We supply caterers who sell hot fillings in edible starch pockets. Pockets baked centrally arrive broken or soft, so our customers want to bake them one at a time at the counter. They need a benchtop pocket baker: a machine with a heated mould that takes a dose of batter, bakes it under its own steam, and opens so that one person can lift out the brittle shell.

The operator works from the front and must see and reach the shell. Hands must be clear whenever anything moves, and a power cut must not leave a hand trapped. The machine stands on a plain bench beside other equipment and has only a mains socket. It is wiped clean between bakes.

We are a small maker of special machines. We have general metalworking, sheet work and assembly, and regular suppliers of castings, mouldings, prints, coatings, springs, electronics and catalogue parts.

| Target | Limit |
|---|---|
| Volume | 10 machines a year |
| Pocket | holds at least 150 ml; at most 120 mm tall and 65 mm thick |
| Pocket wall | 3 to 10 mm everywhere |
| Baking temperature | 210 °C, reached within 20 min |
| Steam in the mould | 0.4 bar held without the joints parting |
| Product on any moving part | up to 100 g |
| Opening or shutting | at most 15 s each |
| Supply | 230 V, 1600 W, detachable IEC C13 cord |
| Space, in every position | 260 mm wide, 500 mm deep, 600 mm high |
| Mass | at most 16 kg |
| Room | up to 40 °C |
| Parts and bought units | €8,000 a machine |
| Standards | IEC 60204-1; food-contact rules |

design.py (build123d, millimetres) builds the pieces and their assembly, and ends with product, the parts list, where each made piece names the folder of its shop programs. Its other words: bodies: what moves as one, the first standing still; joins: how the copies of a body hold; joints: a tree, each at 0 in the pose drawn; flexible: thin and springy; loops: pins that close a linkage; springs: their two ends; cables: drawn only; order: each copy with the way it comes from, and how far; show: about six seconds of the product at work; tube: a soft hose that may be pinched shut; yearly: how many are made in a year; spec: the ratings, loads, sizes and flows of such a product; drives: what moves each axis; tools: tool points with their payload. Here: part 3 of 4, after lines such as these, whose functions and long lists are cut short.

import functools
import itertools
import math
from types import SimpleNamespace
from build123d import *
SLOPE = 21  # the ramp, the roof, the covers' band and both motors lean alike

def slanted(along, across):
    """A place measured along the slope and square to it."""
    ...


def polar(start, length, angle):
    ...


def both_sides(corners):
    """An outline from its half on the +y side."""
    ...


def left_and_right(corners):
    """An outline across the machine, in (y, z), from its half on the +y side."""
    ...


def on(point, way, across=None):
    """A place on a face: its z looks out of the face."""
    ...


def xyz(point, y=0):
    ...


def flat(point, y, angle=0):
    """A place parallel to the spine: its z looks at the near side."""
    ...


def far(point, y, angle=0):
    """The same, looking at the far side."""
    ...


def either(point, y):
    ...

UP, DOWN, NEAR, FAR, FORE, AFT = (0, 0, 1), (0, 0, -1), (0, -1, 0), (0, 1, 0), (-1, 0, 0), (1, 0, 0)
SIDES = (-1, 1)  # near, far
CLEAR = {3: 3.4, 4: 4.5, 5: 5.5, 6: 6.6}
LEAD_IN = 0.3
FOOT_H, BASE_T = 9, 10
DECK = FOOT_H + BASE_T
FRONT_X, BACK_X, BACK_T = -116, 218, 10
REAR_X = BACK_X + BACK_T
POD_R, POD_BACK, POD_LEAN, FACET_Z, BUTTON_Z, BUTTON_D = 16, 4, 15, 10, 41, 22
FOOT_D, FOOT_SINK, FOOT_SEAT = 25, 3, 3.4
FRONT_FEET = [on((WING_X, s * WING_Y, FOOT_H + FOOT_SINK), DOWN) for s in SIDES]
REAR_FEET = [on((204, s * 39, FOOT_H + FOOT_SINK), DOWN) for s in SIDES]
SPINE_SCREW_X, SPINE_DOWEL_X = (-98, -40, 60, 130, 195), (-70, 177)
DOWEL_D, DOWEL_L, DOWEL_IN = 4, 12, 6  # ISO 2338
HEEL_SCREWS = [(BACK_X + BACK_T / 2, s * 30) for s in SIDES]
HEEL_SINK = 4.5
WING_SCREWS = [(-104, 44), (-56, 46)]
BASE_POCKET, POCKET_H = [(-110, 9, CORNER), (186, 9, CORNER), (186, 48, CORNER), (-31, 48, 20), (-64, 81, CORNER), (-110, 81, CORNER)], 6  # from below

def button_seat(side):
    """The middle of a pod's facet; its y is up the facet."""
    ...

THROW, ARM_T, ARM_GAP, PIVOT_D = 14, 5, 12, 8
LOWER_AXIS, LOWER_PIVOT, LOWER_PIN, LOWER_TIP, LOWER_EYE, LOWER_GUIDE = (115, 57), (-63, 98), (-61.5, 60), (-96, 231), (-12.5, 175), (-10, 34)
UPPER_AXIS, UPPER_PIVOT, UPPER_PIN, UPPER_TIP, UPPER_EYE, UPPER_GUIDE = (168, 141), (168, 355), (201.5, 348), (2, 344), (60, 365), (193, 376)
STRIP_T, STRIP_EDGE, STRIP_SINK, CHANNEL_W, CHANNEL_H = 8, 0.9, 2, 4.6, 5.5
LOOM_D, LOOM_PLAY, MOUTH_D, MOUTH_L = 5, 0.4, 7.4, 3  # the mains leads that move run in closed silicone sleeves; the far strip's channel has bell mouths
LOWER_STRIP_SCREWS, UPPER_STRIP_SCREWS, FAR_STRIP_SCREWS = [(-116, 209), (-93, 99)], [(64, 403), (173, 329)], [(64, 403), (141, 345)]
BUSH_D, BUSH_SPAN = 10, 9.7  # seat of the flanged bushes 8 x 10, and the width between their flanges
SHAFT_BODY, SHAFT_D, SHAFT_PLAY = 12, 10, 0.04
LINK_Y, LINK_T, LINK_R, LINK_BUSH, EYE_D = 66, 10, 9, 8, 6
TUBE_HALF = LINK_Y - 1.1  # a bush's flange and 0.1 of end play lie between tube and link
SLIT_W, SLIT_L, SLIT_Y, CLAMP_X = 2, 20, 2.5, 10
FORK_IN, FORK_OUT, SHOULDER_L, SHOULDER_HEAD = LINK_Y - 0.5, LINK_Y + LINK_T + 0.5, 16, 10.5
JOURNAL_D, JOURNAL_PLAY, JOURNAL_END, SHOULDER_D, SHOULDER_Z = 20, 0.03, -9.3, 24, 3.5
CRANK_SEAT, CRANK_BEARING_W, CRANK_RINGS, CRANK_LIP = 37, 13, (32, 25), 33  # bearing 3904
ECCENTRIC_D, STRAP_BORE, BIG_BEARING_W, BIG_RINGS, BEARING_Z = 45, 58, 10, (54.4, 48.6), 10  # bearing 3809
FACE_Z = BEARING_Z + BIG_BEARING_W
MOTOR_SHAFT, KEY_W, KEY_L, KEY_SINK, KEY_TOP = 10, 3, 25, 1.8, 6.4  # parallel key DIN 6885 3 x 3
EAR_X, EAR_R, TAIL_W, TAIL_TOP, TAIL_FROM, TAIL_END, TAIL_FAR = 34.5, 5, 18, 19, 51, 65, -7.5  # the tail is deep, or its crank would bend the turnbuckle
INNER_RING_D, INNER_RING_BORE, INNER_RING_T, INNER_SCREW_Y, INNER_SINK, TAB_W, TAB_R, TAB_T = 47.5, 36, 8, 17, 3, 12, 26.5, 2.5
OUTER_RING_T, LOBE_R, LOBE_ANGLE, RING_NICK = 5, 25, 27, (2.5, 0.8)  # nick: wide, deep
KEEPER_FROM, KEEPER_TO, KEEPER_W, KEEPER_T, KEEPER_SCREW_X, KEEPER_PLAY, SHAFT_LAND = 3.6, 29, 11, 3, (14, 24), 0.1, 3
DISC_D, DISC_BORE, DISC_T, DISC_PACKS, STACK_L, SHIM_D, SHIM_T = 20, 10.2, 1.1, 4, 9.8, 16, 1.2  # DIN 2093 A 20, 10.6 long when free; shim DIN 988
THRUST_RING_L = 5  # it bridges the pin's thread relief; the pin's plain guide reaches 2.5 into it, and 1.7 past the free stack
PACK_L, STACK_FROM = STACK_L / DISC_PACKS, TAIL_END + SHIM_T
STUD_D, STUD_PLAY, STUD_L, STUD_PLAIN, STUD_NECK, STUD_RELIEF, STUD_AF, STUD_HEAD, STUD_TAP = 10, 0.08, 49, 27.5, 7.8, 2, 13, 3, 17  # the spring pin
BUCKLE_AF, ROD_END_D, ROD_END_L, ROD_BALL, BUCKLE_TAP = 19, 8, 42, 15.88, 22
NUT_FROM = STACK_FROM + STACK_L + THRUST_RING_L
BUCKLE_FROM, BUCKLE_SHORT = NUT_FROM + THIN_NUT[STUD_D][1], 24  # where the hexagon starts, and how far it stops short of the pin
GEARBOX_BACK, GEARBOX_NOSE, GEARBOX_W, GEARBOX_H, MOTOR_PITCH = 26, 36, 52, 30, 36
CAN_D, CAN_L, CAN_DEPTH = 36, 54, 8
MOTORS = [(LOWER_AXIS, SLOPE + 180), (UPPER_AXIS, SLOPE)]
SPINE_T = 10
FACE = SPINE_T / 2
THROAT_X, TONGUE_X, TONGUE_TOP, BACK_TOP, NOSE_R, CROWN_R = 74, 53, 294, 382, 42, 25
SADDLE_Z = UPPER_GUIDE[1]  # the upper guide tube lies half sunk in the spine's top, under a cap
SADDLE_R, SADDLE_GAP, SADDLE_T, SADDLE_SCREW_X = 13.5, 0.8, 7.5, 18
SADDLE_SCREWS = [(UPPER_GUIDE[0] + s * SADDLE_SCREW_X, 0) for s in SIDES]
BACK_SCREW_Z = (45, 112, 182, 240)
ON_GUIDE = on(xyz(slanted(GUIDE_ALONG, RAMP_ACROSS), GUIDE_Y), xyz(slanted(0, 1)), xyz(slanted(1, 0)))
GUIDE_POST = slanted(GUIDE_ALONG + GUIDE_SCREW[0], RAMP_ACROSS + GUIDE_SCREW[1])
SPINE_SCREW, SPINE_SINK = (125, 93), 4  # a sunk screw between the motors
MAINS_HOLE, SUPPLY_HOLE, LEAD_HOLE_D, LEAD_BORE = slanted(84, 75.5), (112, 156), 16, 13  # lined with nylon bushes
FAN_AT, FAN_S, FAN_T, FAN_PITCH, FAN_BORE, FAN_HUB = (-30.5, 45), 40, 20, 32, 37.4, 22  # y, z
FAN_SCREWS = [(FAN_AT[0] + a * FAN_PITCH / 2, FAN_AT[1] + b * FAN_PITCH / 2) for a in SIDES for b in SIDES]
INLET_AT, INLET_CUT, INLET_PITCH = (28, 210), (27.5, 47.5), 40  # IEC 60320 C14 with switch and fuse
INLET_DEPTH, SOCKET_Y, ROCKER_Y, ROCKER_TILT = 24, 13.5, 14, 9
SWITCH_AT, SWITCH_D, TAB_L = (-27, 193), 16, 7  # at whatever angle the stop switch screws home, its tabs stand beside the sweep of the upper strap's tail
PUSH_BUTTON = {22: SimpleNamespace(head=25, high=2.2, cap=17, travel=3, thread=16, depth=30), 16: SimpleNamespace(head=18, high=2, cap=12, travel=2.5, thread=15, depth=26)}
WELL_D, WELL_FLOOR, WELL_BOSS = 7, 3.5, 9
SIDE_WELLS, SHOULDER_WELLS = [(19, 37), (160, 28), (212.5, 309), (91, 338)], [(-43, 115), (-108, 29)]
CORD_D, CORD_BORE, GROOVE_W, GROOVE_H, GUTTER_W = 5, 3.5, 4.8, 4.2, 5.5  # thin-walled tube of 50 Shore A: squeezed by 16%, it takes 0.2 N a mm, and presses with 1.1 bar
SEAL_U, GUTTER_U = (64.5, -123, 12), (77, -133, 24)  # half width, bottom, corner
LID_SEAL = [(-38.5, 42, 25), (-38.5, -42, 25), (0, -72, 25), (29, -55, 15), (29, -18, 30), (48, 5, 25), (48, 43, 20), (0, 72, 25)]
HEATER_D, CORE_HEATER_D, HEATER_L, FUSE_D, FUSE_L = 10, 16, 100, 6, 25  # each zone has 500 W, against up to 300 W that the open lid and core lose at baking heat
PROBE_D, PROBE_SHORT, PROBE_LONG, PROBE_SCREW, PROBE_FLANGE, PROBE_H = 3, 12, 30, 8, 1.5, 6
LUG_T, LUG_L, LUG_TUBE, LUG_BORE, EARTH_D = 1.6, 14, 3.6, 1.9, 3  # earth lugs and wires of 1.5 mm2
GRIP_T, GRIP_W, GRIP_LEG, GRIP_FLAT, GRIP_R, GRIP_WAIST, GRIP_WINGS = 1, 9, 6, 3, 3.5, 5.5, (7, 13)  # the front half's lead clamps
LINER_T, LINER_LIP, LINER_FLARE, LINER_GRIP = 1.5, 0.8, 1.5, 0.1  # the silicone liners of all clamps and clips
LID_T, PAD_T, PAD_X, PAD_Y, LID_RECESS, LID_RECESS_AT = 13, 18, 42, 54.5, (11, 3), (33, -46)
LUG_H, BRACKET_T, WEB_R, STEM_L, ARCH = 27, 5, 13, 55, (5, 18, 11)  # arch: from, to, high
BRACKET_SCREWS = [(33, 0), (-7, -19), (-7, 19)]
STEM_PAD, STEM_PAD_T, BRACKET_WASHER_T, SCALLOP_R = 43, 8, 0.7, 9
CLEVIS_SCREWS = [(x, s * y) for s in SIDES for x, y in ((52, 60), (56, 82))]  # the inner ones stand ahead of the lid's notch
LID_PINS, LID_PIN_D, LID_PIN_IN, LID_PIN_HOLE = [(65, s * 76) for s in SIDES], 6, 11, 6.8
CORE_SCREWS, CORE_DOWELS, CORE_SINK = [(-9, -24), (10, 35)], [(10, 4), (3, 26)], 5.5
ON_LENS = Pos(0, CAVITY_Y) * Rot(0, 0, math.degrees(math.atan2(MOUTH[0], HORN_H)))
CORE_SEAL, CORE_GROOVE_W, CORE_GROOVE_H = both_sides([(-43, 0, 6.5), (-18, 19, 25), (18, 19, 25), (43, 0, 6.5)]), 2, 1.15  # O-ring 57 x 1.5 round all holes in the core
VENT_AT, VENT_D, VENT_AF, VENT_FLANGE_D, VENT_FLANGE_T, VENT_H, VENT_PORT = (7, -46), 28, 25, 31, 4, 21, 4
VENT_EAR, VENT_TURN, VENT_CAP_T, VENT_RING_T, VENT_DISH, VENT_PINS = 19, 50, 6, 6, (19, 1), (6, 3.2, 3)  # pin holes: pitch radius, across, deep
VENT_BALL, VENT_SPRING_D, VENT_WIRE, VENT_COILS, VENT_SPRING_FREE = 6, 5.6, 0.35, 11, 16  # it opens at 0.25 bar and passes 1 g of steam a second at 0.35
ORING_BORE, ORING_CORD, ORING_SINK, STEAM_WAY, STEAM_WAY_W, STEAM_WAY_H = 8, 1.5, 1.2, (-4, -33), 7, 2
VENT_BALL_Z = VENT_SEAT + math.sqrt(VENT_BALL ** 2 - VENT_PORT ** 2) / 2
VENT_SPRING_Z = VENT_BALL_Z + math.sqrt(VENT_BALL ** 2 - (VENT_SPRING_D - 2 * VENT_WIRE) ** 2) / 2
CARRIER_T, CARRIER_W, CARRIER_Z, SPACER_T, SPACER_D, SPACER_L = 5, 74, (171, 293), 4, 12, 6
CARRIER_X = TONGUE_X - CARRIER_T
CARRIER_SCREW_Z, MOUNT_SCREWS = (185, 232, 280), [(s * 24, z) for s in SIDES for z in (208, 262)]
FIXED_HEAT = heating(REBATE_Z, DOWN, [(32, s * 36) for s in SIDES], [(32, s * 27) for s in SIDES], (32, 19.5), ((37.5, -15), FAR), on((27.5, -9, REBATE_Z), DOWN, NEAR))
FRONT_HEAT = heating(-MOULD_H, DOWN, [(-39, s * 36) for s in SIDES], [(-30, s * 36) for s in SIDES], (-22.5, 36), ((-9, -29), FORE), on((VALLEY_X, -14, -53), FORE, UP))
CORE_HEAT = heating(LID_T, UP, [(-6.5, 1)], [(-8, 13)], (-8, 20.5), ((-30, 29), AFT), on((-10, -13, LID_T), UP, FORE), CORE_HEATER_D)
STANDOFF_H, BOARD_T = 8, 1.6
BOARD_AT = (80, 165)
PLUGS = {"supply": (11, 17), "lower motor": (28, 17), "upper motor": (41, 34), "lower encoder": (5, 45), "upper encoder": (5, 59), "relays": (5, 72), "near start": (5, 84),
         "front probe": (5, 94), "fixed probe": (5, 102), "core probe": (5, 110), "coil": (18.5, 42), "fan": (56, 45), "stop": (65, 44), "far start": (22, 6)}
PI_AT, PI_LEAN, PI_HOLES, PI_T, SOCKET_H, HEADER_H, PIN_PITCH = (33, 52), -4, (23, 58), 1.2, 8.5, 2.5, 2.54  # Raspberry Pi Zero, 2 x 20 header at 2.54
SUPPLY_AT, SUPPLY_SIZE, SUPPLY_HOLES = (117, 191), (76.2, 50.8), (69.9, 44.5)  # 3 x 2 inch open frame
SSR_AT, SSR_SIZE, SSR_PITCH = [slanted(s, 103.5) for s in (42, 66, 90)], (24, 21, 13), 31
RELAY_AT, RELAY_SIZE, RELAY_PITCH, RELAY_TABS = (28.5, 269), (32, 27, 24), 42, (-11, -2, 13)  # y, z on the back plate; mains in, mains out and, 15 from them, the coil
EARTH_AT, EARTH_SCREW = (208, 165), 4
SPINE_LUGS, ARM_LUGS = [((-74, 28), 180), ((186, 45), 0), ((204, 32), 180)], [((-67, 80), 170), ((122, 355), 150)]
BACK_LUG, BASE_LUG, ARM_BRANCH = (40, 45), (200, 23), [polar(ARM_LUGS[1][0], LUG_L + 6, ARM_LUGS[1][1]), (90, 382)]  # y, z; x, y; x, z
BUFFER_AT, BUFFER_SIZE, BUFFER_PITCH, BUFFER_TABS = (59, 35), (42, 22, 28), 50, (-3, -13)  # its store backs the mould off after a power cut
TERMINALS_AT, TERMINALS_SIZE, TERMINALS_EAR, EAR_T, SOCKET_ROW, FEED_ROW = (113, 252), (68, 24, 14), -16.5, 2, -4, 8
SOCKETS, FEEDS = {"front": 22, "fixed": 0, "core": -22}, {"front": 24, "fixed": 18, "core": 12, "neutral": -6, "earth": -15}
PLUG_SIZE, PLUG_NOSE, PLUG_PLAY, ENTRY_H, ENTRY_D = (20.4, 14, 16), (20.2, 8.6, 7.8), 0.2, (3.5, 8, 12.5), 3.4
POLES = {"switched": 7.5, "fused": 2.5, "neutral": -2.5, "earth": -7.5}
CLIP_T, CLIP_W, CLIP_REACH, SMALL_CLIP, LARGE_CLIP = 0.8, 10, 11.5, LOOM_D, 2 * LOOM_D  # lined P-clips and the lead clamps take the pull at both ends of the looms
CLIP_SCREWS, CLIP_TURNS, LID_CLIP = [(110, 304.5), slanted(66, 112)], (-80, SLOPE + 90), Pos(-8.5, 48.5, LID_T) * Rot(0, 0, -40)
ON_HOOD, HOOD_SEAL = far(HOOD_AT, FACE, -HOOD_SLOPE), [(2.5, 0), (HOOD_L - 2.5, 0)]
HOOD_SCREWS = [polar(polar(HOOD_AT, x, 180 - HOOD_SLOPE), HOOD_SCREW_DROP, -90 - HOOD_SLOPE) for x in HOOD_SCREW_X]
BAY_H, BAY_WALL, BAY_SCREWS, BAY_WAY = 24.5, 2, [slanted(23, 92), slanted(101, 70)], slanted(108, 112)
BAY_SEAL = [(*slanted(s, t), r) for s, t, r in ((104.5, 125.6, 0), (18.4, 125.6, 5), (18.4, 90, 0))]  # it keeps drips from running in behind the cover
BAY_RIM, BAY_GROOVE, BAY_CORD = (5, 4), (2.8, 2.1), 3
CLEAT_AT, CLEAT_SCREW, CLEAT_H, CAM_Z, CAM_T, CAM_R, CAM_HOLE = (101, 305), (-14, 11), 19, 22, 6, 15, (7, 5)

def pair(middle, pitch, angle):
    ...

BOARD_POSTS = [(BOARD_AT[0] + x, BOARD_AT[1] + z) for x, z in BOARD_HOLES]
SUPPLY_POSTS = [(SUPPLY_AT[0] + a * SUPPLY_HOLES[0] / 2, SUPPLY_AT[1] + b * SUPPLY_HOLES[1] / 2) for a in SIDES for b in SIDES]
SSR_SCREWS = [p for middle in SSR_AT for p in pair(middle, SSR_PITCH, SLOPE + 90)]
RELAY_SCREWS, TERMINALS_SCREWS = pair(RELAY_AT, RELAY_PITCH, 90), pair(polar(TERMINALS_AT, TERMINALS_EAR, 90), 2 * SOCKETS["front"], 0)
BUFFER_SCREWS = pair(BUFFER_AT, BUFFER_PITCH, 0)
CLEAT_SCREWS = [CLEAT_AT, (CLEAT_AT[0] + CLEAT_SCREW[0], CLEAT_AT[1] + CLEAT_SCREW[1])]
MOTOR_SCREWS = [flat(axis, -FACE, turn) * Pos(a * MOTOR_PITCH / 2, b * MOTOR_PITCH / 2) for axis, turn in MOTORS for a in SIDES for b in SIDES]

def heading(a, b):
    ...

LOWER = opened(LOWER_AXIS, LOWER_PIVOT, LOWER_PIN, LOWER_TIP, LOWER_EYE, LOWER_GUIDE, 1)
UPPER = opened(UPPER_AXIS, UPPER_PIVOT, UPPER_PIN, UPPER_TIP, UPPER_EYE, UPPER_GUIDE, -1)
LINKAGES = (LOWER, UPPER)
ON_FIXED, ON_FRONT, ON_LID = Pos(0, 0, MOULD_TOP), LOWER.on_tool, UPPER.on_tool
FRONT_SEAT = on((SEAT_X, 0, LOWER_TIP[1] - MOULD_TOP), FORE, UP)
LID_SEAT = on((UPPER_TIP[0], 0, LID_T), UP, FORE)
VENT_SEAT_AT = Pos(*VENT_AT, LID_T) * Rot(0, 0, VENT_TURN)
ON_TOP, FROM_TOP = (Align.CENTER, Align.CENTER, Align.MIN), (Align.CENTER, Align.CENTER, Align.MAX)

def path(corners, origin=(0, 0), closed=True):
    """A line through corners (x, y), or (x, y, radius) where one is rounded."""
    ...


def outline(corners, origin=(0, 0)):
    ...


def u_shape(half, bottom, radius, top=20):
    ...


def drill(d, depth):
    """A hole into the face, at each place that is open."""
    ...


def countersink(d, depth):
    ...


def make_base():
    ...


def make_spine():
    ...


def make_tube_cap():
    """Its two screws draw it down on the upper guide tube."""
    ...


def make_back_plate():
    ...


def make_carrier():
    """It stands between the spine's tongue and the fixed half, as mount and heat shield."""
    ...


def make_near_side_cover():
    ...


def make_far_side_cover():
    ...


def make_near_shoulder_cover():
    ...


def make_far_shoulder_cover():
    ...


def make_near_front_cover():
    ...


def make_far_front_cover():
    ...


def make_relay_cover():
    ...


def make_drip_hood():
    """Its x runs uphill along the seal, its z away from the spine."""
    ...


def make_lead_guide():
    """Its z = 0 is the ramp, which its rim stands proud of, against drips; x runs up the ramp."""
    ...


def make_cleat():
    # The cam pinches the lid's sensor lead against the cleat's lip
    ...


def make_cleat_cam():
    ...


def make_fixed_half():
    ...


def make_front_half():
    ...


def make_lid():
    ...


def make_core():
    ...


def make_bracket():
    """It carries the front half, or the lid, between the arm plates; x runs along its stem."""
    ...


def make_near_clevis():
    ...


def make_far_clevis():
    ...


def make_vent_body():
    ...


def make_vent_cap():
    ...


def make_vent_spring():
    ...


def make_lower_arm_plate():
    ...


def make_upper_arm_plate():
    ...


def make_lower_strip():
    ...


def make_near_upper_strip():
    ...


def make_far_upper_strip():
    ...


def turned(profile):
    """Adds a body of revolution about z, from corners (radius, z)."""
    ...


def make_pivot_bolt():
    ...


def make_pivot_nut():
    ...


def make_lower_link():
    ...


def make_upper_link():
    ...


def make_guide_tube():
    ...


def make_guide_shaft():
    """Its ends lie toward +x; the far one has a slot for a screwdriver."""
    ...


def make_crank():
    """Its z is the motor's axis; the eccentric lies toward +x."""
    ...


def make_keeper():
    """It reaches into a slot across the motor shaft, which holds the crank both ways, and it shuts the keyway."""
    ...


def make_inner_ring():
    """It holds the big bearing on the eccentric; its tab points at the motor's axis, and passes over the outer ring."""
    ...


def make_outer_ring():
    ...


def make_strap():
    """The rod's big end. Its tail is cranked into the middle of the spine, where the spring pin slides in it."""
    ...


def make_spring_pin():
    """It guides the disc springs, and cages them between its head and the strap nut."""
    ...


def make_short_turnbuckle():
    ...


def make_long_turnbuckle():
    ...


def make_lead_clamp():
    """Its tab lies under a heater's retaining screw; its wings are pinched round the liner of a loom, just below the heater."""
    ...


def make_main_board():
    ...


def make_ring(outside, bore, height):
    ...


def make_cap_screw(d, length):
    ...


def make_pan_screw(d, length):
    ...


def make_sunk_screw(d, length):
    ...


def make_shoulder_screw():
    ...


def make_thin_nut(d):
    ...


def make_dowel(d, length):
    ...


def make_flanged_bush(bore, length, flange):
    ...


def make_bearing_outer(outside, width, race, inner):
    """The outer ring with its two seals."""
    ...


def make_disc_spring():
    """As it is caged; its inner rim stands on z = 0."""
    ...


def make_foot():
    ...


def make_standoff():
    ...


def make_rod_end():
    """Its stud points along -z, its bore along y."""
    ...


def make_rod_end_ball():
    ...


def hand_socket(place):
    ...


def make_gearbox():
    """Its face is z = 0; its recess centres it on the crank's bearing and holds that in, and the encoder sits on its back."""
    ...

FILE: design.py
def make_motor():
    with BuildPart() as can:
        with Locations(on((-GEARBOX_NOSE, 0, -CAN_DEPTH), FORE)):
            Cylinder(CAN_D / 2, CAN_L, align=ON_TOP)
            fillet(can.edges().sort_by(Axis.X)[0], 2)
            Cylinder(6, CAN_L + 2, align=ON_TOP)
        hand_socket(on((-GEARBOX_NOSE - CAN_L - 2, 0, -CAN_DEPTH), FORE))
        with Locations((6 - GEARBOX_NOSE - CAN_L, 0, 1 - CAN_DEPTH - CAN_D / 2)):  # its terminals
            Box(6, 10, 4, align=FROM_TOP)
    return can.part


def make_motor_shaft():
    """In the crank's coordinates."""
    with BuildPart() as shaft:
        end = FACE_Z + KEEPER_T + SHAFT_LAND
        with Locations((0, 0, end)):
            Cylinder(MOTOR_SHAFT / 2, end + FACE + GEARBOX_H - 2, align=FROM_TOP)
        chamfer(shaft.edges().sort_by(Axis.Z)[-1], LEAD_IN)
        with Locations((KEEPER_FROM - KEEPER_PLAY, 0, FACE_Z + KEEPER_T / 2)):
            Box(MOTOR_SHAFT, MOTOR_SHAFT, KEEPER_T + KEEPER_PLAY, align=(Align.MIN, Align.CENTER, Align.CENTER), mode=Mode.SUBTRACT)
        add(KEY_SEAT * make_key(), mode=Mode.SUBTRACT)
    return shaft.part


def make_key():
    with BuildPart() as key:
        with BuildSketch():
            SlotOverall(KEY_L, KEY_W)
        extrude(amount=KEY_W)
    return key.part


def make_cartridge(d, length):
    """A heater or a thermal fuse; its leads leave at z = 0."""
    with BuildPart() as rod:
        Cylinder(d / 2 - 0.01, length, align=FROM_TOP)
        chamfer(rod.edges().sort_by(Axis.Z)[0], d / 20)
    return rod.part


def make_probe(length):
    with BuildPart() as probe:
        with BuildSketch():
            with Locations((PROBE_SCREW / 2, 0)):
                SlotCenterToCenter(PROBE_SCREW, 8)
            with Locations((PROBE_SCREW, 0)):
                Circle(CLEAR[3] / 2, mode=Mode.SUBTRACT)
        extrude(amount=PROBE_FLANGE)
        Cylinder(2.5, PROBE_H, align=ON_TOP)
        Cylinder(PROBE_D / 2, length, align=FROM_TOP)
    return probe.part


def make_earth_lug():
    with BuildPart() as lug:
        with BuildSketch():
            add(outline(both_sides([(-4, 4, 4), (4, 4), (8, 1.5)])))
            Circle(4.3 / 2, mode=Mode.SUBTRACT)
        extrude(amount=LUG_T)
        with Locations(on((LUG_L, 0, LUG_TUBE / 2), AFT)):
            Cylinder(LUG_TUBE / 2, 7, align=FROM_TOP)
            drill(LUG_BORE, 6)
    return lug.part


def clip_axis(d):
    """Where leads of this size run through a P-clip, along its y; its screw hole is the origin."""
    return CLIP_REACH + (d - SMALL_CLIP) / 2, d / 2 + LINER_T + CLIP_T


def make_p_clip(d):
    x, z = clip_axis(d)
    with BuildPart() as clip:
        with BuildSketch(Plane.XZ):
            add(outline([(-CLIP_W / 2, 0), (x, 0), (x, 2 * CLIP_T), (-CLIP_W / 2, 2 * CLIP_T)]))
            with Locations((x, z)):
                Circle(z)
                Circle(z - CLIP_T, mode=Mode.SUBTRACT)
        extrude(amount=CLIP_W / 2, both=True)
        with Locations((0, 0, 2 * CLIP_T)):
            drill(CLEAR[4], 2 * CLIP_T)
    return clip.part


def make_clip_liner(d):
    """Past each edge of the clip it has a lip outside and a bell mouth inside."""
    r, z = d / 2 + LINER_T, CLIP_W / 2
    end = [(r, z), (r + LINER_LIP, z), (r + LINER_LIP, z + LINER_FLARE), (d / 2 + LINER_FLARE, z + LINER_FLARE), (d / 2, z - LINER_FLARE)]
    with BuildPart() as liner:
        turned(end + [(r, -z) for r, z in reversed(end)])
    return liner.part


def make_clamp_liner():
    """A round sleeve of 9, drawn as the clamp pinches it oval. Past the wings it has a lip outside and a bell mouth inside."""
    low, top = GRIP_WINGS
    with BuildPart() as liner:
        for z, proud, length in ((low - 1, LINER_GRIP, top - low + 1), (top, LINER_LIP, LINER_FLARE)):
            with BuildSketch(Plane.XY.offset(z)):
                SlotCenterToCenter(GRIP_FLAT, 2 * (GRIP_R + proud), rotation=90)
            extrude(amount=length)
        with Locations((0, 0, top + LINER_FLARE)):
            drill(LOOM_D, top)
            Cone(LOOM_D / 2, LOOM_D / 2 + LINER_FLARE, 2 * LINER_FLARE, align=FROM_TOP, mode=Mode.SUBTRACT)
    return liner.part


def make_lead_bush():
    """Its four barbed fingers snap behind the spine."""
    bore, r, behind = LEAD_BORE / 2, LEAD_HOLE_D / 2 - 0.05, -SPINE_T - 0.1
    with BuildPart() as bush:
        turned([(bore, 1.5, 1), (r + 1.5, 1.5), (r + 1.5, 0), (r, 0), (r, behind), (r + 0.45, behind), (r - 0.35, behind - 2), (bore, behind - 2)])
        with Locations(*[Pos(0, 0, -2) * Rot(0, 0, a) for a in (0, 90)]):
            Box(2 * LEAD_HOLE_D, 1.2, 2 * SPINE_T, align=FROM_TOP, mode=Mode.SUBTRACT)
    return bush.part


def cord(line, d=CORD_D, bore=CORD_BORE):
    with BuildPart() as seal:
        with BuildSketch(Plane(line @ 0, z_dir=line % 0)):
            Circle(d / 2)
            if bore:
                Circle(bore / 2, mode=Mode.SUBTRACT)
        sweep(path=line)
    return seal.part


def make_half_seal():
    return cord(path(u_shape(*SEAL_U, top=0), closed=False))


def make_lid_seal():
    return cord(path(LID_SEAL))


def make_core_seal():
    return cord(path(CORE_SEAL), ORING_CORD, 0)


def make_relay_seal():
    return cord(path(BAY_SEAL, closed=False), BAY_CORD, 0)


def make_hood_seal():
    return cord(path(HOOD_SEAL, closed=False), BAY_CORD, 0)


def make_o_ring():
    with BuildPart() as ring:
        Torus((ORING_BORE + ORING_CORD) / 2, ORING_CORD / 2)
    return ring.part


def make_vent_ball():
    with BuildPart() as ball:
        Sphere(VENT_BALL / 2)
    return ball.part


def make_push_button(barrel):
    b = PUSH_BUTTON[barrel]
    with BuildPart() as body:
        turned([(0, b.high - 2.6 - b.travel), (b.cap / 2 + 0.1, b.high - 2.6 - b.travel), (b.cap / 2 + 0.1, b.high - 0.25), (b.cap / 2 + 1.2, b.high - 0.25), (b.cap / 2 + 1.2, b.high),
                (b.head / 2 - 0.8, b.high), (b.head / 2, b.high - 0.8), (b.head / 2, 0), (barrel / 2, 0), (barrel / 2, -b.thread), (0, -b.thread)])
        with Locations((0, 0, -b.thread)):
            Box(barrel / 2, barrel / 2, 4, align=ON_TOP, mode=Mode.SUBTRACT)
    return body.part


def make_button_block(barrel):
    b = PUSH_BUTTON[barrel]
    with BuildPart() as block:
        with Locations((0, 0, -b.thread)):
            Cylinder(barrel / 2 - 1, b.depth - b.thread, align=FROM_TOP)
            Box(barrel / 2, barrel / 2, 4, align=ON_TOP)
        with Locations(*[(*p, -b.depth) for p in [(0, 0), *pair((0, 0), barrel / 2, 0), *pair((0, 0), barrel / 2, 90)]]):
            Box(0.5, 2.8, TAB_L, align=FROM_TOP)
    return block.part


def make_button_cap(barrel):
    b = PUSH_BUTTON[barrel]
    with BuildPart() as cap:
        turned([(0, b.high - 2.5), (b.cap / 2, b.high - 2.5), (b.cap / 2, b.high + 0.3, 0.25), (0, b.high + 0.3)])
    return cap.part


def make_fan_frame():
    """It blows toward -z."""
    with BuildPart() as frame:
        with BuildSketch(Plane.XY, Plane.XY.offset(FAN_T - 3.5)):
            RectangleRounded(FAN_S, FAN_S, 3.4)
        extrude(amount=3.5)
        with GridLocations(FAN_PITCH, FAN_PITCH, 2, 2):
            Cylinder(3.3, FAN_T, align=ON_TOP)
        Cylinder(FAN_S / 2 - 0.2, FAN_T, align=ON_TOP)
        Cylinder(FAN_BORE / 2, FAN_T, align=ON_TOP, mode=Mode.SUBTRACT)
        Cylinder(FAN_HUB / 2, 2.5, align=ON_TOP)
        with PolarLocations(FAN_S * 0.365, 3, 90):
            Box(FAN_S * 0.23, 3.8, 2.5, align=ON_TOP)
        with GridLocations(FAN_PITCH, FAN_PITCH, 2, 2):
            Cylinder(1.75, FAN_T, align=ON_TOP, mode=Mode.SUBTRACT)
        Cylinder(1.5, FAN_T - 4, align=ON_TOP)
    return frame.part


def make_fan_rotor():
    low, high, tip = 2.9, FAN_T - 0.5, FAN_BORE / 2 - 0.6
    with BuildPart() as blade:
        for r, lean in ((FAN_HUB / 2 - 2.5, 62), (tip + 2, 48)):
            with BuildSketch(Plane((r, 0, (low + high) / 2), (0, *polar((0, 0), 1, lean)), AFT)):
                Rectangle((high - low - 2) / math.sin(math.radians(lean)), 0.9)
        loft()
        Cylinder(tip, high, align=ON_TOP, mode=Mode.INTERSECT)
    with BuildPart() as rotor:
        turned([(1.55, low), (FAN_HUB / 2, low), (FAN_HUB / 2, high, 1), (0, high), (0, FAN_T - 4), (1.55, FAN_T - 4)])
        with PolarLocations(0, 7):
            add(blade.part)
    return rotor.part


def make_inlet():
    with BuildPart() as inlet:
        with BuildSketch():
            RectangleRounded(31, 51.5, 2)
            add(outline(both_sides([(-25, 4, 4), (-15, 25), (15, 25), (25, 4, 4)])))
        extrude(amount=3)
        with BuildSketch():
            RectangleRounded(INLET_CUT[0] - 0.4, INLET_CUT[1] - 0.4, 2.3)
        extrude(amount=-INLET_DEPTH)
        with BuildSketch(Plane.XY.offset(3)):
            with Locations((0, -SOCKET_Y)):
                add(outline(left_and_right([(12.3, -8.3), (12.3, 3.3), (7.3, 8.3)])))
        extrude(amount=-16.5, mode=Mode.SUBTRACT)
        pins = [(-7, -SOCKET_Y - 2), (7, -SOCKET_Y - 2), (0, 2 - SOCKET_Y)]
        with Locations(*[(*p, -14) for p in pins]):
            Box(2, 4, 15.5, align=ON_TOP)
        with Locations(*[(*p, -INLET_DEPTH) for p in pins + [(a * 4, ROCKER_Y + b * 3.5) for a in SIDES for b in SIDES]]):
            Box(0.8, 4.8, 8, align=FROM_TOP)
        with Locations((0, ROCKER_Y, 3)):
            Box(19.2, 13, 9, align=FROM_TOP, mode=Mode.SUBTRACT)
        with Locations(*[(*p, 3) for p in pair((0, 0), INLET_PITCH, 0)]):
            countersink(3, 3)
        with BuildSketch(Plane.XY.offset(3)):  # the fuse drawer
            Rectangle(24, 8)
            Rectangle(23, 7, mode=Mode.SUBTRACT)
        extrude(amount=-1.5, mode=Mode.SUBTRACT)
    return inlet.part


def make_rocker():
    with BuildPart() as rocker:
        with BuildSketch(Plane.XZ):
            add(outline([(-8.8, 3.2), (-8.2, -3), (8.2, -3), (8.8, 3.2), (0, 1.8)]))
        extrude(amount=6.3, both=True)
    return rocker.part


def make_supply():
    """Mains comes in at -x."""
    with BuildPart() as supply:
        Box(*SUPPLY_SIZE, BOARD_T, align=ON_TOP)
        with GridLocations(*SUPPLY_HOLES, 2, 2):
            Cylinder(1.6, BOARD_T, align=ON_TOP, mode=Mode.SUBTRACT)
        for x, y, size in ((6, -4, (22, 28, 24)), (-21, -11, (10, 12, 17)), (-8, -21, (26, 3, 22)), (-34, 0, (6, 12, 9)), (34, 0, (6, 16, 9))):
            with Locations((x, y, BOARD_T)):  # transformer, choke, heat sink, two plugs
                Box(*size, align=ON_TOP)
        for x, y, d, high in ((-17, 9, 18, 24), (24, 8, 8, 16), (24, -8, 8, 16)):
            with Locations((x, y, BOARD_T)):
                Cylinder(d / 2, high, align=ON_TOP)
    return supply.part


def eared_block(size, pitch, ear_width, tabs, tab_size):
    """A potted block on a base with two screw ears."""
    with BuildPart() as block:
        with BuildSketch():
            RectangleRounded(pitch + 7, ear_width, 2)
        extrude(amount=EAR_T)
        Box(*size, align=ON_TOP)
        with Locations(*[(*p, EAR_T) for p in pair((0, 0), pitch, 0)]):
            drill(CLEAR[3], EAR_T)
        with Locations(*tabs):
            Box(*tab_size)
    return block.part


def make_solid_state_relay():
    return eared_block(SSR_SIZE, SSR_PITCH, SSR_SIZE[1], [(a * 8, b * 5, SSR_SIZE[2] + 2) for a in SIDES for b in SIDES], (4, 4, 4))


def make_stop_relay():
    return eared_block(RELAY_SIZE, RELAY_PITCH, 12, [(x, s * 6, RELAY_SIZE[2] + 4) for x in RELAY_TABS for s in SIDES], (0.8, 4.8, 8))


def make_buffer():
    return eared_block(BUFFER_SIZE, BUFFER_PITCH, 12, [(x, BUFFER_SIZE[1] / 2 + 2, BUFFER_SIZE[2] / 2) for x in BUFFER_TABS], (8, 4, 8))


def plug_nose(play):
    """One corner is cut off, so that a plug goes in one way only."""
    x, y = PLUG_NOSE[0] / 2 + play, PLUG_NOSE[1] / 2 + play
    return outline([(-x, -y), (x, -y), (x, y - 2), (x - 2, y), (-x, y)])


def make_terminal_block():
    """Each socket's switched pole has a feed of its own; neutral and earth are common, and the fused poles are blind. No entry looks upward."""
    top, floor = TERMINALS_SIZE[2], TERMINALS_SIZE[2] - PLUG_NOSE[2] - PLUG_PLAY
    with BuildPart() as block:
        Box(*TERMINALS_SIZE, align=ON_TOP)
        ears = [(s * SOCKETS["front"], TERMINALS_EAR) for s in SIDES]
        with BuildSketch():
            with Locations(*[(x, y + 2) for x, y in ears]):
                RectangleRounded(8, 11, 2)
            with Locations(*ears):
                Circle(CLEAR[3] / 2, mode=Mode.SUBTRACT)
        extrude(amount=EAR_T)
        with BuildSketch(Plane.XY.offset(top)):
            with Locations(*[(x, SOCKET_ROW) for x in SOCKETS.values()]):
                add(plug_nose(PLUG_PLAY))
        extrude(amount=floor - top, mode=Mode.SUBTRACT)
        with Locations(*[(x + pole, SOCKET_ROW, floor) for x in SOCKETS.values() for pole in POLES.values()]):
            Box(1, 1, 5, align=ON_TOP)
        with Locations(*[(x, FEED_ROW, top) for x in FEEDS.values()]):
            drill(ENTRY_D, 3)
    return block.part


def make_plug():
    """Each of its four poles takes three wires, from -y."""
    with BuildPart() as plug:
        Box(*PLUG_SIZE, align=ON_TOP)
        extrude(plug_nose(0), PLUG_NOSE[2], dir=DOWN)
        with Locations(*[(x, 0, -PLUG_NOSE[2]) for x in POLES.values()]):
            Box(0.96, 0.96, 6, align=ON_TOP, mode=Mode.SUBTRACT)  # its contacts grip the pins
        with Locations(*[on((x, -PLUG_SIZE[1] / 2, z), NEAR) for x in POLES.values() for z in ENTRY_H]):
            drill(ENTRY_D, 6)
    return plug.part


def make_computer():
    """Its origin is the lower front screw hole."""
    with BuildPart() as board:
        with BuildSketch():
            with Locations((PI_HOLES[0] / 2, PI_HOLES[1] / 2)):
                RectangleRounded(PI_HOLES[0] + 7, PI_HOLES[1] + 7, 3)
                with GridLocations(*PI_HOLES, 2, 2):
                    Circle(2.75 / 2, mode=Mode.SUBTRACT)
        extrude(amount=PI_T)
    return board.part


def fitted(boxes):
    with BuildPart() as parts:
        for x, y, size in boxes:
            with Locations((x, y, PI_T)):
                Box(*size, align=ON_TOP)
    return parts.part


def make_computer_chip():
    return fitted([(10, 35, (12, 12, 1.2))])


def make_computer_ports():
    return fitted([(-1.5, 7.5, (5.5, 7.5, 2.6)), (-1.5, 20, (5.5, 7.5, 2.6)), (-0.5, 49, (7.5, 11.2, 3.2)), (13.5, 54, (12, 11.5, 1.4)), (11.5, -1.5, (16, 4, 1.2))])


def header_pins(size, mode):
    with GridLocations(PIN_PITCH, PIN_PITCH, 2, 20):
        Box(size, size, 6, align=FROM_TOP, mode=mode)


def make_computer_header():
    with BuildPart() as header:
        Box(2 * PIN_PITCH, 20 * PIN_PITCH, HEADER_H, align=ON_TOP)
        header_pins(0.64, Mode.ADD)
    return header.part


def make_computer_socket():
    with BuildPart() as socket:
        Box(2 * PIN_PITCH, 20 * PIN_PITCH + 0.4, SOCKET_H, align=FROM_TOP)
        header_pins(0.6, Mode.SUBTRACT)  # its contacts grip the pins
    return socket.part


# Where the pieces sit
def above(places, height):
    return [p * Pos(0, 0, height) for p in places]


FEET = FRONT_FEET + REAR_FEET
ON_CARRIER = on((TONGUE_X, 0, 0), FORE, NEAR)
FRAME_SCREWS = [*[on((x, 0, FOOT_H), DOWN) for x in SPINE_SCREW_X], *[on((REAR_X, 0, z), AFT) for z in BACK_SCREW_Z], *[on((CARRIER_X, 0, z), FORE) for z in CARRIER_SCREW_Z]]

ON_MOTORS = [flat(axis, FACE, turn) for axis, turn in MOTORS]
KEY_SEAT = on((MOTOR_SHAFT / 2 - KEY_SINK, 0, (JOURNAL_END + FACE_Z) / 2), AFT, UP)
ON_TUBES = [flat(k.guide, 0) for k in LINKAGES]
CAP_SCREWS = [Pos(*p, SADDLE_Z + SADDLE_T) for p in SADDLE_SCREWS]
CRANK_BEARINGS = [flat(k.axis, CRANK_BEARING_W - SHOULDER_Z) for k in LINKAGES]
DISCS = [on((STACK_FROM + (pack + pack % 2) * PACK_L + way * DISC_T * layer, 0, 0), (way, 0, 0)) for pack in range(DISC_PACKS) for way in [(-1) ** pack] for layer in (0, 1)[::way]]
PLATE_Y, OUTSIDE_Y = ARM_GAP / 2, ARM_GAP / 2 + ARM_T
LOWER_LINKS = [flat(LOWER.shaft_end, s * (LINK_Y + LINK_T / 2), heading(LOWER.shaft_end, LOWER.eye)) * Rot(180, 0, 0) for s in SIDES]
UPPER_LINKS = [flat(UPPER.shaft_end, s * (LINK_Y + LINK_T / 2), heading(UPPER.shaft_end, UPPER.eye)) for s in SIDES]
LINK_EYES = [p * Pos(k.link, 0, -LINK_T / 2) for k, places in ((LOWER, LOWER_LINKS), (UPPER, UPPER_LINKS)) for p in places]
STRIP_SCREWS = [UPPER.on_arm * either(p, OUTSIDE_Y + STRIP_T - STRIP_SINK)[n] for n, places in enumerate((UPPER_STRIP_SCREWS, FAR_STRIP_SCREWS)) for p in places]
BRACKETS = [ON_FRONT * FRONT_SEAT, ON_LID * LID_SEAT]
ZONES = [(ON_FIXED, FIXED_HEAT), (ON_FRONT, FRONT_HEAT), (ON_LID, CORE_HEAT)]
HEATERS, RETAINERS = [at * p for at, zone in ZONES for p in zone.heaters], [at * p for at, zone in ZONES for p in zone.retainers]
FUSES, EARTHS, PROBES = [at * zone.fuse for at, zone in ZONES], [at * zone.earth for at, zone in ZONES], [at * zone.probe for at, zone in ZONES]
GRIPS = [ON_FRONT * on(p.position, DOWN, FORE) for p in above(FRONT_HEAT.retainers, 1)]
STUD_LUGS = [far(EARTH_AT, FACE, -90), far(EARTH_AT, FACE + LUG_T, 90)]
FRAME_BONDS = [*[far(at, FACE, way + 180) for at, way in SPINE_LUGS], on((BACK_X, *BACK_LUG), FORE, NEAR), on((*BASE_LUG, DECK), UP, FORE)]
ARM_BONDS = [k.on_arm * far(at, OUTSIDE_Y, way + 180) for k, (at, way) in zip(LINKAGES, ARM_LUGS)]
CLIPS = [ON_LID * LID_CLIP, *[far(at, FACE, turn) for at, turn in zip(CLIP_SCREWS, CLIP_TURNS)]]
CLIP_BORES = [p * on(xyz(clip_axis(d)), FAR, AFT) for p, d in zip(CLIPS, (SMALL_CLIP, SMALL_CLIP, LARGE_CLIP))]
GRIP_BORES = [p * Pos(GRIP_LEG + GRIP_T + GRIP_R, 0) for p in GRIPS]
ON_VENT = ON_LID * VENT_SEAT_AT
BUTTONS = [button_seat(s).location for s in SIDES]
ON_SWITCH, ON_INLET, ON_FAN = on((REAR_X, *SWITCH_AT), AFT, FAR), on((REAR_X, *INLET_AT), AFT, FAR), on((BACK_X, *FAN_AT), FORE, NEAR)
ON_BOARD = flat(BOARD_AT, -FACE - STANDOFF_H)
ON_RELAY, ON_TERMINALS, ON_BUFFER = on((BACK_X + POCKET_H, *RELAY_AT), FORE, UP), far(TERMINALS_AT, FACE), far(BUFFER_AT, FACE)
ON_PLUGS = {zone: ON_TERMINALS * Pos(x, SOCKET_ROW, TERMINALS_SIZE[2]) for zone, x in SOCKETS.items()}
ON_COMPUTER = ON_BOARD * Pos(*PI_AT, BOARD_T + SOCKET_H + HEADER_H) * Rot(0, 0, PI_LEAN)
ON_HEADER = ON_COMPUTER * Pos(PI_HOLES[0], PI_HOLES[1] / 2, -HEADER_H)
POSTS = [*[flat(p, -FACE) for p in BOARD_POSTS], *[far(p, FACE) for p in SUPPLY_POSTS]]
EAR_SCREWS = [*[flat(p, -FACE - EAR_T) for p in SSR_SCREWS], *[far(p, FACE + EAR_T) for p in TERMINALS_SCREWS + BUFFER_SCREWS + HOOD_SCREWS + [GUIDE_POST]]]
COVER_SCREWS = [*[either(p, FACE + WELL_FLOOR)[n] for wells in (SIDE_WELLS, SHOULDER_WELLS) for n in (0, 1) for p in wells],
                *[Pos(x, s * y, DECK + WELL_FLOOR) for s in SIDES for x, y in WING_SCREWS], *[flat(p, -FACE - WELL_FLOOR) for p in BAY_SCREWS + CLEAT_SCREWS[1:]]]

if __name__ == "__main__":
    m3x8, m3x12, m4x8 = make_cap_screw(3, 8), make_cap_screw(3, 12), make_pan_screw(4, 8)
    pivot_bush, lug, disc = make_flanged_bush(PIVOT_D, 5.5, 15), make_earth_lug(), make_disc_spring()
    assembly = Compound(children=[
        Location() * make_base(),  # Base-1
        Location() * make_spine(),  # Spine-1
        Location() * make_back_plate(),  # Back plate-1
        ON_CARRIER * make_carrier(),  # Carrier-1
        *[p * make_foot() for p in FEET],  # Foot
        *[p * make_pan_screw(5, 10) for p in above(FEET, FOOT_SEAT)],  # Foot screw
        *[Pos(x, 0, DECK - DOWEL_IN) * make_dowel(DOWEL_D, DOWEL_L) for x in SPINE_DOWEL_X],  # Spine dowel
        *[p * make_sunk_screw(5, 20) for p in FRAME_SCREWS],  # Frame screw
        *[on((x, y, FOOT_H + HEEL_SINK), DOWN) * make_cap_screw(4, 12) for x, y in HEEL_SCREWS],  # Heel screw
        *[p * pivot_bush for k in LINKAGES for p in either(k.pivot, BUSH_SPAN / 2)],  # Pivot bush
        *[p * make_guide_tube() for p in ON_TUBES],  # Guide tube
        *[p * make_flanged_bush(SHAFT_BODY, 9, 20) for k in LINKAGES for p in either(k.guide, TUBE_HALF)],  # Tube bush
        ON_TUBES[1] * make_tube_cap(),  # Tube cap-1
        *[p * make_ring(10, 5.3, 1) for p in CAP_SCREWS],  # Cap washer
        *[p * make_pan_screw(5, 16) for p in above(CAP_SCREWS, 1)],  # Cap screw
        *[far(p, FACE) * make_lead_bush() for p in (MAINS_HOLE, SUPPLY_HOLE)],  # Lead bush
        flat(SPINE_SCREW, SPINE_SINK - FACE) * make_cap_screw(4, 6),  # Spine screw-1

        *[p * make_gearbox() for p in ON_MOTORS],  # Gearbox
        *[p * make_motor() for p in ON_MOTORS],  # Motor
        *[p * make_sunk_screw(4, 16) for p in MOTOR_SCREWS],  # Motor screw
        *[k.on_crank * make_motor_shaft() for k in LINKAGES],  # Motor shaft
        *[k.on_crank * KEY_SEAT * make_key() for k in LINKAGES],  # Shaft key
        *[p * make_bearing_outer(CRANK_SEAT, CRANK_BEARING_W, *CRANK_RINGS) for p in CRANK_BEARINGS],  # Crank bearing outer
        *[p * make_ring(CRANK_RINGS[1], JOURNAL_D, CRANK_BEARING_W) for p in CRANK_BEARINGS],  # Crank bearing inner
        *[k.on_crank * make_crank() for k in LINKAGES],  # Crank
        *[k.on_crank * Pos(0, 0, FACE_Z) * make_keeper() for k in LINKAGES],  # Keeper
        *[k.on_crank * Pos(x, 0, FACE_Z + KEEPER_T) * m3x8 for k in LINKAGES for x in KEEPER_SCREW_X],  # Keeper screw
        *[k.on_crank * Pos(THROW, 0, FACE_Z) * make_inner_ring() for k in LINKAGES],  # Inner ring
        *[k.on_crank * Pos(THROW, s * INNER_SCREW_Y, FACE_Z + INNER_RING_T - INNER_SINK) * m3x12 for k in LINKAGES for s in SIDES],  # Inner ring screw
        *[k.on_rod * Pos(0, 0, BEARING_Z) * make_ring(BIG_RINGS[1], ECCENTRIC_D, BIG_BEARING_W) for k in LINKAGES],  # Big bearing inner
        *[k.on_rod * Pos(0, 0, BEARING_Z) * make_bearing_outer(STRAP_BORE, BIG_BEARING_W, *BIG_RINGS) for k in LINKAGES],  # Big bearing outer
        *[k.on_rod * make_strap() for k in LINKAGES],  # Strap
        *[k.on_rod * Pos(0, 0, FACE_Z) * make_outer_ring() for k in LINKAGES],  # Outer ring
        *[k.on_rod * Pos(s * EAR_X, 0, FACE_Z + OUTER_RING_T) * m3x12 for k in LINKAGES for s in SIDES],  # Outer ring screw
        *[k.on_rod * on((TAIL_FROM, 0, 0), FORE, FAR) * make_spring_pin() for k in LINKAGES],  # Spring pin
        *[k.on_rod * on((TAIL_END, 0, 0), AFT) * make_ring(SHIM_D, STUD_D + 0.1, SHIM_T) for k in LINKAGES],  # Spring shim
        *[k.on_rod * on((NUT_FROM, 0, 0), FORE) * make_ring(SHIM_D, STUD_D + 0.1, THRUST_RING_L) for k in LINKAGES],  # Thrust ring
        *[k.on_rod * p * disc for k in LINKAGES for p in DISCS],  # Disc spring
        *[k.on_rod * on((NUT_FROM, 0, 0), AFT, UP) * make_thin_nut(STUD_D) for k in LINKAGES],  # Strap nut
        LOWER.on_rod * on((BUCKLE_FROM, 0, 0), AFT, UP) * make_short_turnbuckle(),  # Short turnbuckle-1
        UPPER.on_rod * on((BUCKLE_FROM, 0, 0), AFT, UP) * make_long_turnbuckle(),  # Long turnbuckle-1
        *[k.on_rod * on((k.rod - BUCKLE_SHORT, 0, 0), AFT, FAR) * make_thin_nut(ROD_END_D) for k in LINKAGES],  # Rod end nut
        *[k.on_rod * on((k.rod, 0, 0), AFT, FAR) * make_rod_end() for k in LINKAGES],  # Rod end
        *[Pos(*xyz(k.pin)) * make_rod_end_ball() for k in LINKAGES],  # Rod end ball

        *[LOWER.on_arm * flat(LOWER_PIVOT, y) * make_lower_arm_plate() for y in (-PLATE_Y, OUTSIDE_Y)],  # Lower arm plate
        *[UPPER.on_arm * flat(UPPER_PIVOT, y) * make_upper_arm_plate() for y in (-PLATE_Y, OUTSIDE_Y)],  # Upper arm plate
        *[flat(p, -OUTSIDE_Y) * make_pivot_bolt() for k in LINKAGES for p in (k.pivot, k.pin, k.tip)],  # Pivot bolt
        *[far(p, OUTSIDE_Y) * make_pivot_nut() for k in LINKAGES for p in (k.pivot, k.pin, k.tip)],  # Pivot nut
        LOWER.on_arm * flat(LOWER_PIVOT, -OUTSIDE_Y) * make_lower_strip(),  # Lower strip-1
        UPPER.on_arm * flat(UPPER_PIVOT, -OUTSIDE_Y) * make_near_upper_strip(),  # Near upper strip-1
        UPPER.on_arm * flat(UPPER_PIVOT, OUTSIDE_Y) * make_far_upper_strip(),  # Far upper strip-1
        *[LOWER.on_arm * flat(p, -OUTSIDE_Y - STRIP_T) * m3x12 for p in LOWER_STRIP_SCREWS],  # Lower strip screw
        *[p * make_cap_screw(3, 10) for p in STRIP_SCREWS],  # Strip screw
        *[k.on_shaft * make_guide_shaft() for k in LINKAGES],  # Guide shaft
        *[p * make_lower_link() for p in LOWER_LINKS],  # Lower link
        *[p * make_upper_link() for p in UPPER_LINKS],  # Upper link
        *[p * make_ring(LINK_BUSH, EYE_D, LINK_T) for p in LINK_EYES],  # Link bush
        *[p * on((CLAMP_X, LINK_R, 0), FAR) * make_cap_screw(3, 16) for p in LOWER_LINKS + UPPER_LINKS],  # Clamp screw
        *[p * make_shoulder_screw() for k in LINKAGES for p in either(k.eye, FORK_IN)],  # Shoulder screw

        ON_FIXED * make_fixed_half(),  # Fixed half-1
        ON_FIXED * Plane.YZ.offset(GROOVE_H - CORD_D / 2).location * make_half_seal(),  # Half seal-1
        *[on((CARRIER_X, y, z), FORE) * make_ring(SPACER_D, CLEAR[5], SPACER_L) for y, z in MOUNT_SCREWS],  # Heat break
        *[on((TONGUE_X, y, z), AFT) * make_cap_screw(5, 20) for y, z in MOUNT_SCREWS],  # Mould screw
        ON_FRONT * make_front_half(),  # Front half-1
        ON_LID * make_lid(),  # Lid-1
        ON_LID * make_core(),  # Core-1
        ON_LID * ON_LENS * Pos(0, 0, -CORE_GROOVE_H / 2) * make_core_seal(),  # Core seal-1
        ON_LID * Pos(0, 0, GROOVE_H - CORD_D / 2) * make_lid_seal(),  # Lid seal-1
        *[ON_LID * Pos(*p, LID_T - CORE_SINK) * make_cap_screw(5, 20) for p in CORE_SCREWS],  # Core screw
        *[ON_LID * Pos(*p, -DOWEL_IN) * make_dowel(DOWEL_D, DOWEL_L) for p in CORE_DOWELS],  # Core dowel
        *[ON_LID * Pos(*p, LID_PIN_IN - 16) * make_dowel(LID_PIN_D, 16) for p in LID_PINS],  # Lid pin
        ON_LID * Pos(0, 0, PAD_T) * make_near_clevis(),  # Near clevis-1
        ON_LID * Pos(0, 0, PAD_T) * make_far_clevis(),  # Far clevis-1
        *[ON_LID * on((*p, PAD_T - 10), DOWN) * make_cap_screw(4, 16) for p in CLEVIS_SCREWS],  # Clevis screw
        *[p * make_bracket() for p in BRACKETS],  # Bracket
        *[p * Pos(*q, BRACKET_T) * make_ring(11, 6.4, BRACKET_WASHER_T) for p in BRACKETS for q in BRACKET_SCREWS],  # Bracket washer
        *[p * Pos(*q, BRACKET_T + BRACKET_WASHER_T) * make_pan_screw(6, 12) for p in BRACKETS for q in BRACKET_SCREWS],  # Bracket screw
        *[p * pivot_bush for k in LINKAGES for p in either(k.tip, BUSH_SPAN / 2)],  # Tip bush
        ON_VENT * make_vent_body(),  # Vent body-1
        ON_VENT * Pos(0, 0, VENT_H) * make_vent_cap(),  # Vent cap-1
        ON_VENT * Pos(0, 0, VENT_BALL_Z) * make_vent_ball(),  # Vent ball-1
        ON_VENT * Pos(0, 0, VENT_SPRING_Z) * make_vent_spring(),  # Vent spring-1
        ON_VENT * Pos(0, 0, -ORING_SINK / 2) * make_o_ring(),  # Vent seal-1
        *[ON_VENT * Pos(s * VENT_EAR, 0, VENT_FLANGE_T) * make_pan_screw(3, 8) for s in SIDES],  # Vent screw
        *[p * make_cartridge(HEATER_D, HEATER_L) for p in HEATERS[:4]],  # Heater
        HEATERS[4] * make_cartridge(CORE_HEATER_D, HEATER_L),  # Core heater-1
        *[p * make_cartridge(FUSE_D, FUSE_L) for p in FUSES],  # Thermal fuse
        *[p * make_ring(12, 4.3, 1) for p in RETAINERS],  # Retainer
        *[p * make_lead_clamp() for p in GRIPS],  # Lead clamp
        *[p * make_clamp_liner() for p in GRIP_BORES],  # Clamp liner
        *[p * m4x8 for p in above(RETAINERS[:2], 1) + above(GRIPS, GRIP_T) + above(RETAINERS[4:], 1)],  # Retainer screw
        *[p * make_probe(PROBE_LONG) for p in PROBES[::2]],  # Long probe
        PROBES[1] * make_probe(PROBE_SHORT),  # Short probe-1
        *[p * Pos(PROBE_SCREW, 0, PROBE_FLANGE) * make_pan_screw(3, 8) for p in PROBES],  # Probe screw
        *[p * lug for p in EARTHS],  # Mould lug
        *[p * lug for p in FRAME_BONDS + ARM_BONDS + STUD_LUGS],  # Earth lug
        *[p * make_ring(8, 4.3, 0.5) for p in above(EARTHS + FRAME_BONDS + ARM_BONDS + STUD_LUGS[1:], LUG_T)],  # Toothed washer
        *[p * m4x8 for p in above(EARTHS + FRAME_BONDS, LUG_T + 0.5)],  # Earth screw
        *[p * make_pan_screw(4, 6) for p in above(ARM_BONDS, LUG_T + 0.5)],  # Arm earth screw
        STUD_LUGS[1] * Pos(0, 0, LUG_T + 0.5) * make_pan_screw(4, 10),  # Main earth screw-1
        *[p * make_p_clip(SMALL_CLIP) for p in CLIPS[:2]],  # Small clip
        *[p * make_clip_liner(SMALL_CLIP) for p in CLIP_BORES[:2]],  # Small clip liner
        CLIPS[2] * make_p_clip(LARGE_CLIP),  # Large clip-1
        CLIP_BORES[2] * make_clip_liner(LARGE_CLIP),  # Large clip liner-1
        ON_GUIDE * make_lead_guide(),  # Lead guide-1
        *[p * m4x8 for p in above(CLIPS, 2 * CLIP_T)],  # Clip screw

        *[p * make_standoff() for p in POSTS],  # Standoff
        *[p * make_cap_screw(3, 6) for p in above(POSTS, STANDOFF_H + BOARD_T)],  # Board screw
        ON_BOARD * make_main_board(),  # Main board-1
        ON_HEADER * make_computer_socket(),  # Computer socket-1
        ON_HEADER * make_computer_header(),  # Computer header-1
        ON_COMPUTER * make_computer(),  # Computer-1
        ON_COMPUTER * make_computer_chip(),  # Computer chip-1
        ON_COMPUTER * make_computer_ports(),  # Computer ports-1
        far(SUPPLY_AT, FACE + STANDOFF_H) * make_supply(),  # Power supply-1
        ON_BUFFER * make_buffer(),  # Buffer-1
        *[flat(p, -FACE, SLOPE + 90) * make_solid_state_relay() for p in SSR_AT],  # Solid state relay
        ON_RELAY * make_stop_relay(),  # Stop relay-1
        *[ON_RELAY * Pos(*p, EAR_T) * make_cap_screw(3, 6) for p in pair((0, 0), RELAY_PITCH, 0)],  # Stop relay screw
        ON_TERMINALS * make_terminal_block(),  # Terminal block-1
        *[p * make_plug() for p in ON_PLUGS.values()],  # Plug
        ON_HOOD * make_drip_hood(),  # Drip hood-1
        ON_HOOD * Pos(0, 0, BAY_GROOVE[1] - BAY_CORD / 2) * make_hood_seal(),  # Hood seal-1
        *[p * m3x8 for p in EAR_SCREWS],  # Relay screw
        ON_INLET * make_inlet(),  # Mains inlet-1
        ON_INLET * Pos(0, ROCKER_Y, 2) * Rot(0, -ROCKER_TILT, 0) * make_rocker(),  # Mains rocker-1
        *[ON_INLET * Pos(*p, 3) * make_sunk_screw(3, 10) for p in pair((0, 0), INLET_PITCH, 0)],  # Inlet screw
        ON_FAN * make_fan_frame(),  # Fan frame-1
        ON_FAN * make_fan_rotor(),  # Fan rotor-1
        *[on((BACK_X - FAN_T, y, z), FORE) * make_cap_screw(3, 25) for y, z in FAN_SCREWS],  # Fan screw
        *[p * make_push_button(BUTTON_D) for p in BUTTONS],  # Start switch body
        *[p * make_button_block(BUTTON_D) for p in BUTTONS],  # Start switch block
        *[p * make_button_cap(BUTTON_D) for p in BUTTONS],  # Start button
        ON_SWITCH * make_push_button(SWITCH_D),  # Stop switch body-1
        ON_SWITCH * make_button_block(SWITCH_D),  # Stop switch block-1
        ON_SWITCH * make_button_cap(SWITCH_D),  # Stop button-1

        Location() * make_near_side_cover(),  # Near side cover-1
        Location() * make_far_side_cover(),  # Far side cover-1
        Location() * make_near_shoulder_cover(),  # Near shoulder cover-1
        Location() * make_far_shoulder_cover(),  # Far shoulder cover-1
        Location() * make_near_front_cover(),  # Near front cover-1
        Location() * make_far_front_cover(),  # Far front cover-1
        flat((0, 0), -FACE) * make_relay_cover(),  # Relay cover-1
        flat((0, 0), BAY_CORD / 2 - BAY_GROOVE[1] - FACE) * make_relay_seal(),  # Relay seal-1

        flat(CLEAT_AT, -FACE) * make_cleat(),  # Cleat-1
        flat(CLEAT_AT, -CAM_Z) * make_cleat_cam(),  # Cleat cam-1
        flat(CLEAT_AT, -CAM_Z - CAM_T) * make_cap_screw(3, 30),  # Cam screw-1
        *[p * m3x8 for p in COVER_SCREWS],  # Cover screw
    ])


# The leads
def spot(place, x=0, y=0, z=0):
    return (place * Pos(x, y, z)).position


def run(body, *points, place=Location()):
    """Corners of a lead that are fast to one body."""
    return [(body, spot(place, *p)) for p in points]


def leaving(body, place, start, length):
    """A lead's first stretch, along the z of a place."""
    return run(body, (0, 0, start), (0, 0, start + length), place=place)


def beside(along, across, y):
    """A point in the sloping coordinates of the relays."""
    x, z = slanted(along, across)
    return x, y, z


def plugged(name, y, shift=0):
    """A lead's last stretch, from the height y down into its plug on the main board."""
    x, z = (a + b for a, b in zip(BOARD_AT, PLUGS[name]))
    return run("frame", (x + shift, y, z), (x + shift, -FACE - STANDOFF_H - BOARD_T - 1, z))


def crossing(lane, start, end):
    """Through the spine, in the middle lane (0) or one of six round it."""
    x, z = polar(SUPPLY_HOLE, 4.2 * bool(lane), 60 * lane)
    return run("frame", (x, start, z), (x, end, z))


def under_cover(side, start, end):
    """Through the spine under the relay cover, in the front (-1) or the rear lane (1)."""
    x, z = polar(MAINS_HOLE, 3 * side, SLOPE)
    return run("frame", (x, start, z), (x, end, z))


def from_relay(tab, side, length):
    return leaving("frame", ON_RELAY * Pos(RELAY_TABS[tab], side * 6), RELAY_SIZE[2] + 5, length)


def from_buffer(tab, length):
    return leaving("frame", ON_BUFFER * on((BUFFER_TABS[tab], BUFFER_SIZE[1] / 2, BUFFER_SIZE[2] / 2), FAR), 2, length)


def entry(zone, row, *poles):
    """Under a plug, midway between these poles; z points away from the plug."""
    return ON_PLUGS[zone] * on((sum(POLES[pole] for pole in poles) / len(poles), -PLUG_SIZE[1] / 2, ENTRY_H[row]), NEAR, AFT)


def feed(pole):
    return ON_TERMINALS * Pos(FEEDS[pole], FEED_ROW, TERMINALS_SIZE[2])


def entering(place, lead_in, forks=False):
    """A lead's last stretch, into a terminal, or to where its cores leave the sleeve."""
    return leaving("frame", place, FORK_L if forks else -2, lead_in)[::-1]


def cores(place, *shifts):
    """From the end of the sleeve, each core goes into an entry of its own."""
    return [cable(CORE_D, BLACK, run("frame", (0, 0, FORK_L + 2), (0, 0, FORK_L - 1), (x, 0, 1), (x, 0, -2), place=place)) for x in shifts]


def fanned(loom, zone, *leads):
    """From the end of a loom, each core of these leads goes into its entry of the zone's plug."""
    (_, before), (_, end) = loom[-2:]
    way = (end - before).normalized()
    return [cable(CORE_D, EARTH if lead == "earth" else BLACK, frame(end - way, end + way * 4), entering(entry(zone, row, pole), 7))
            for lead in leads for row, *poles in [ZONE_LEADS[lead]] for pole in poles]


def rising_to(zone, lead, lane, y):
    """Up the tower in one of four lanes, over the power supply, and into the zone's plug from below."""
    x, place = LANES[lane], entry(zone, *ZONE_LEADS[lead])
    return [*frame((x, y, 144 - 2 * lane), (x, y, 172), (place.position.X, y - 4.5 * (lead == "first heater"), 203)), *entering(place, 8 + (FORK_L + 2) * (lead == "earth"), lead != "earth")]


def clipped(body, n, start, end, lane=0):
    """Through a P-clip; lane is the loom's place beside its middle."""
    return run(body, (lane, 0, start), (lane, 0, end), place=CLIP_BORES[n])
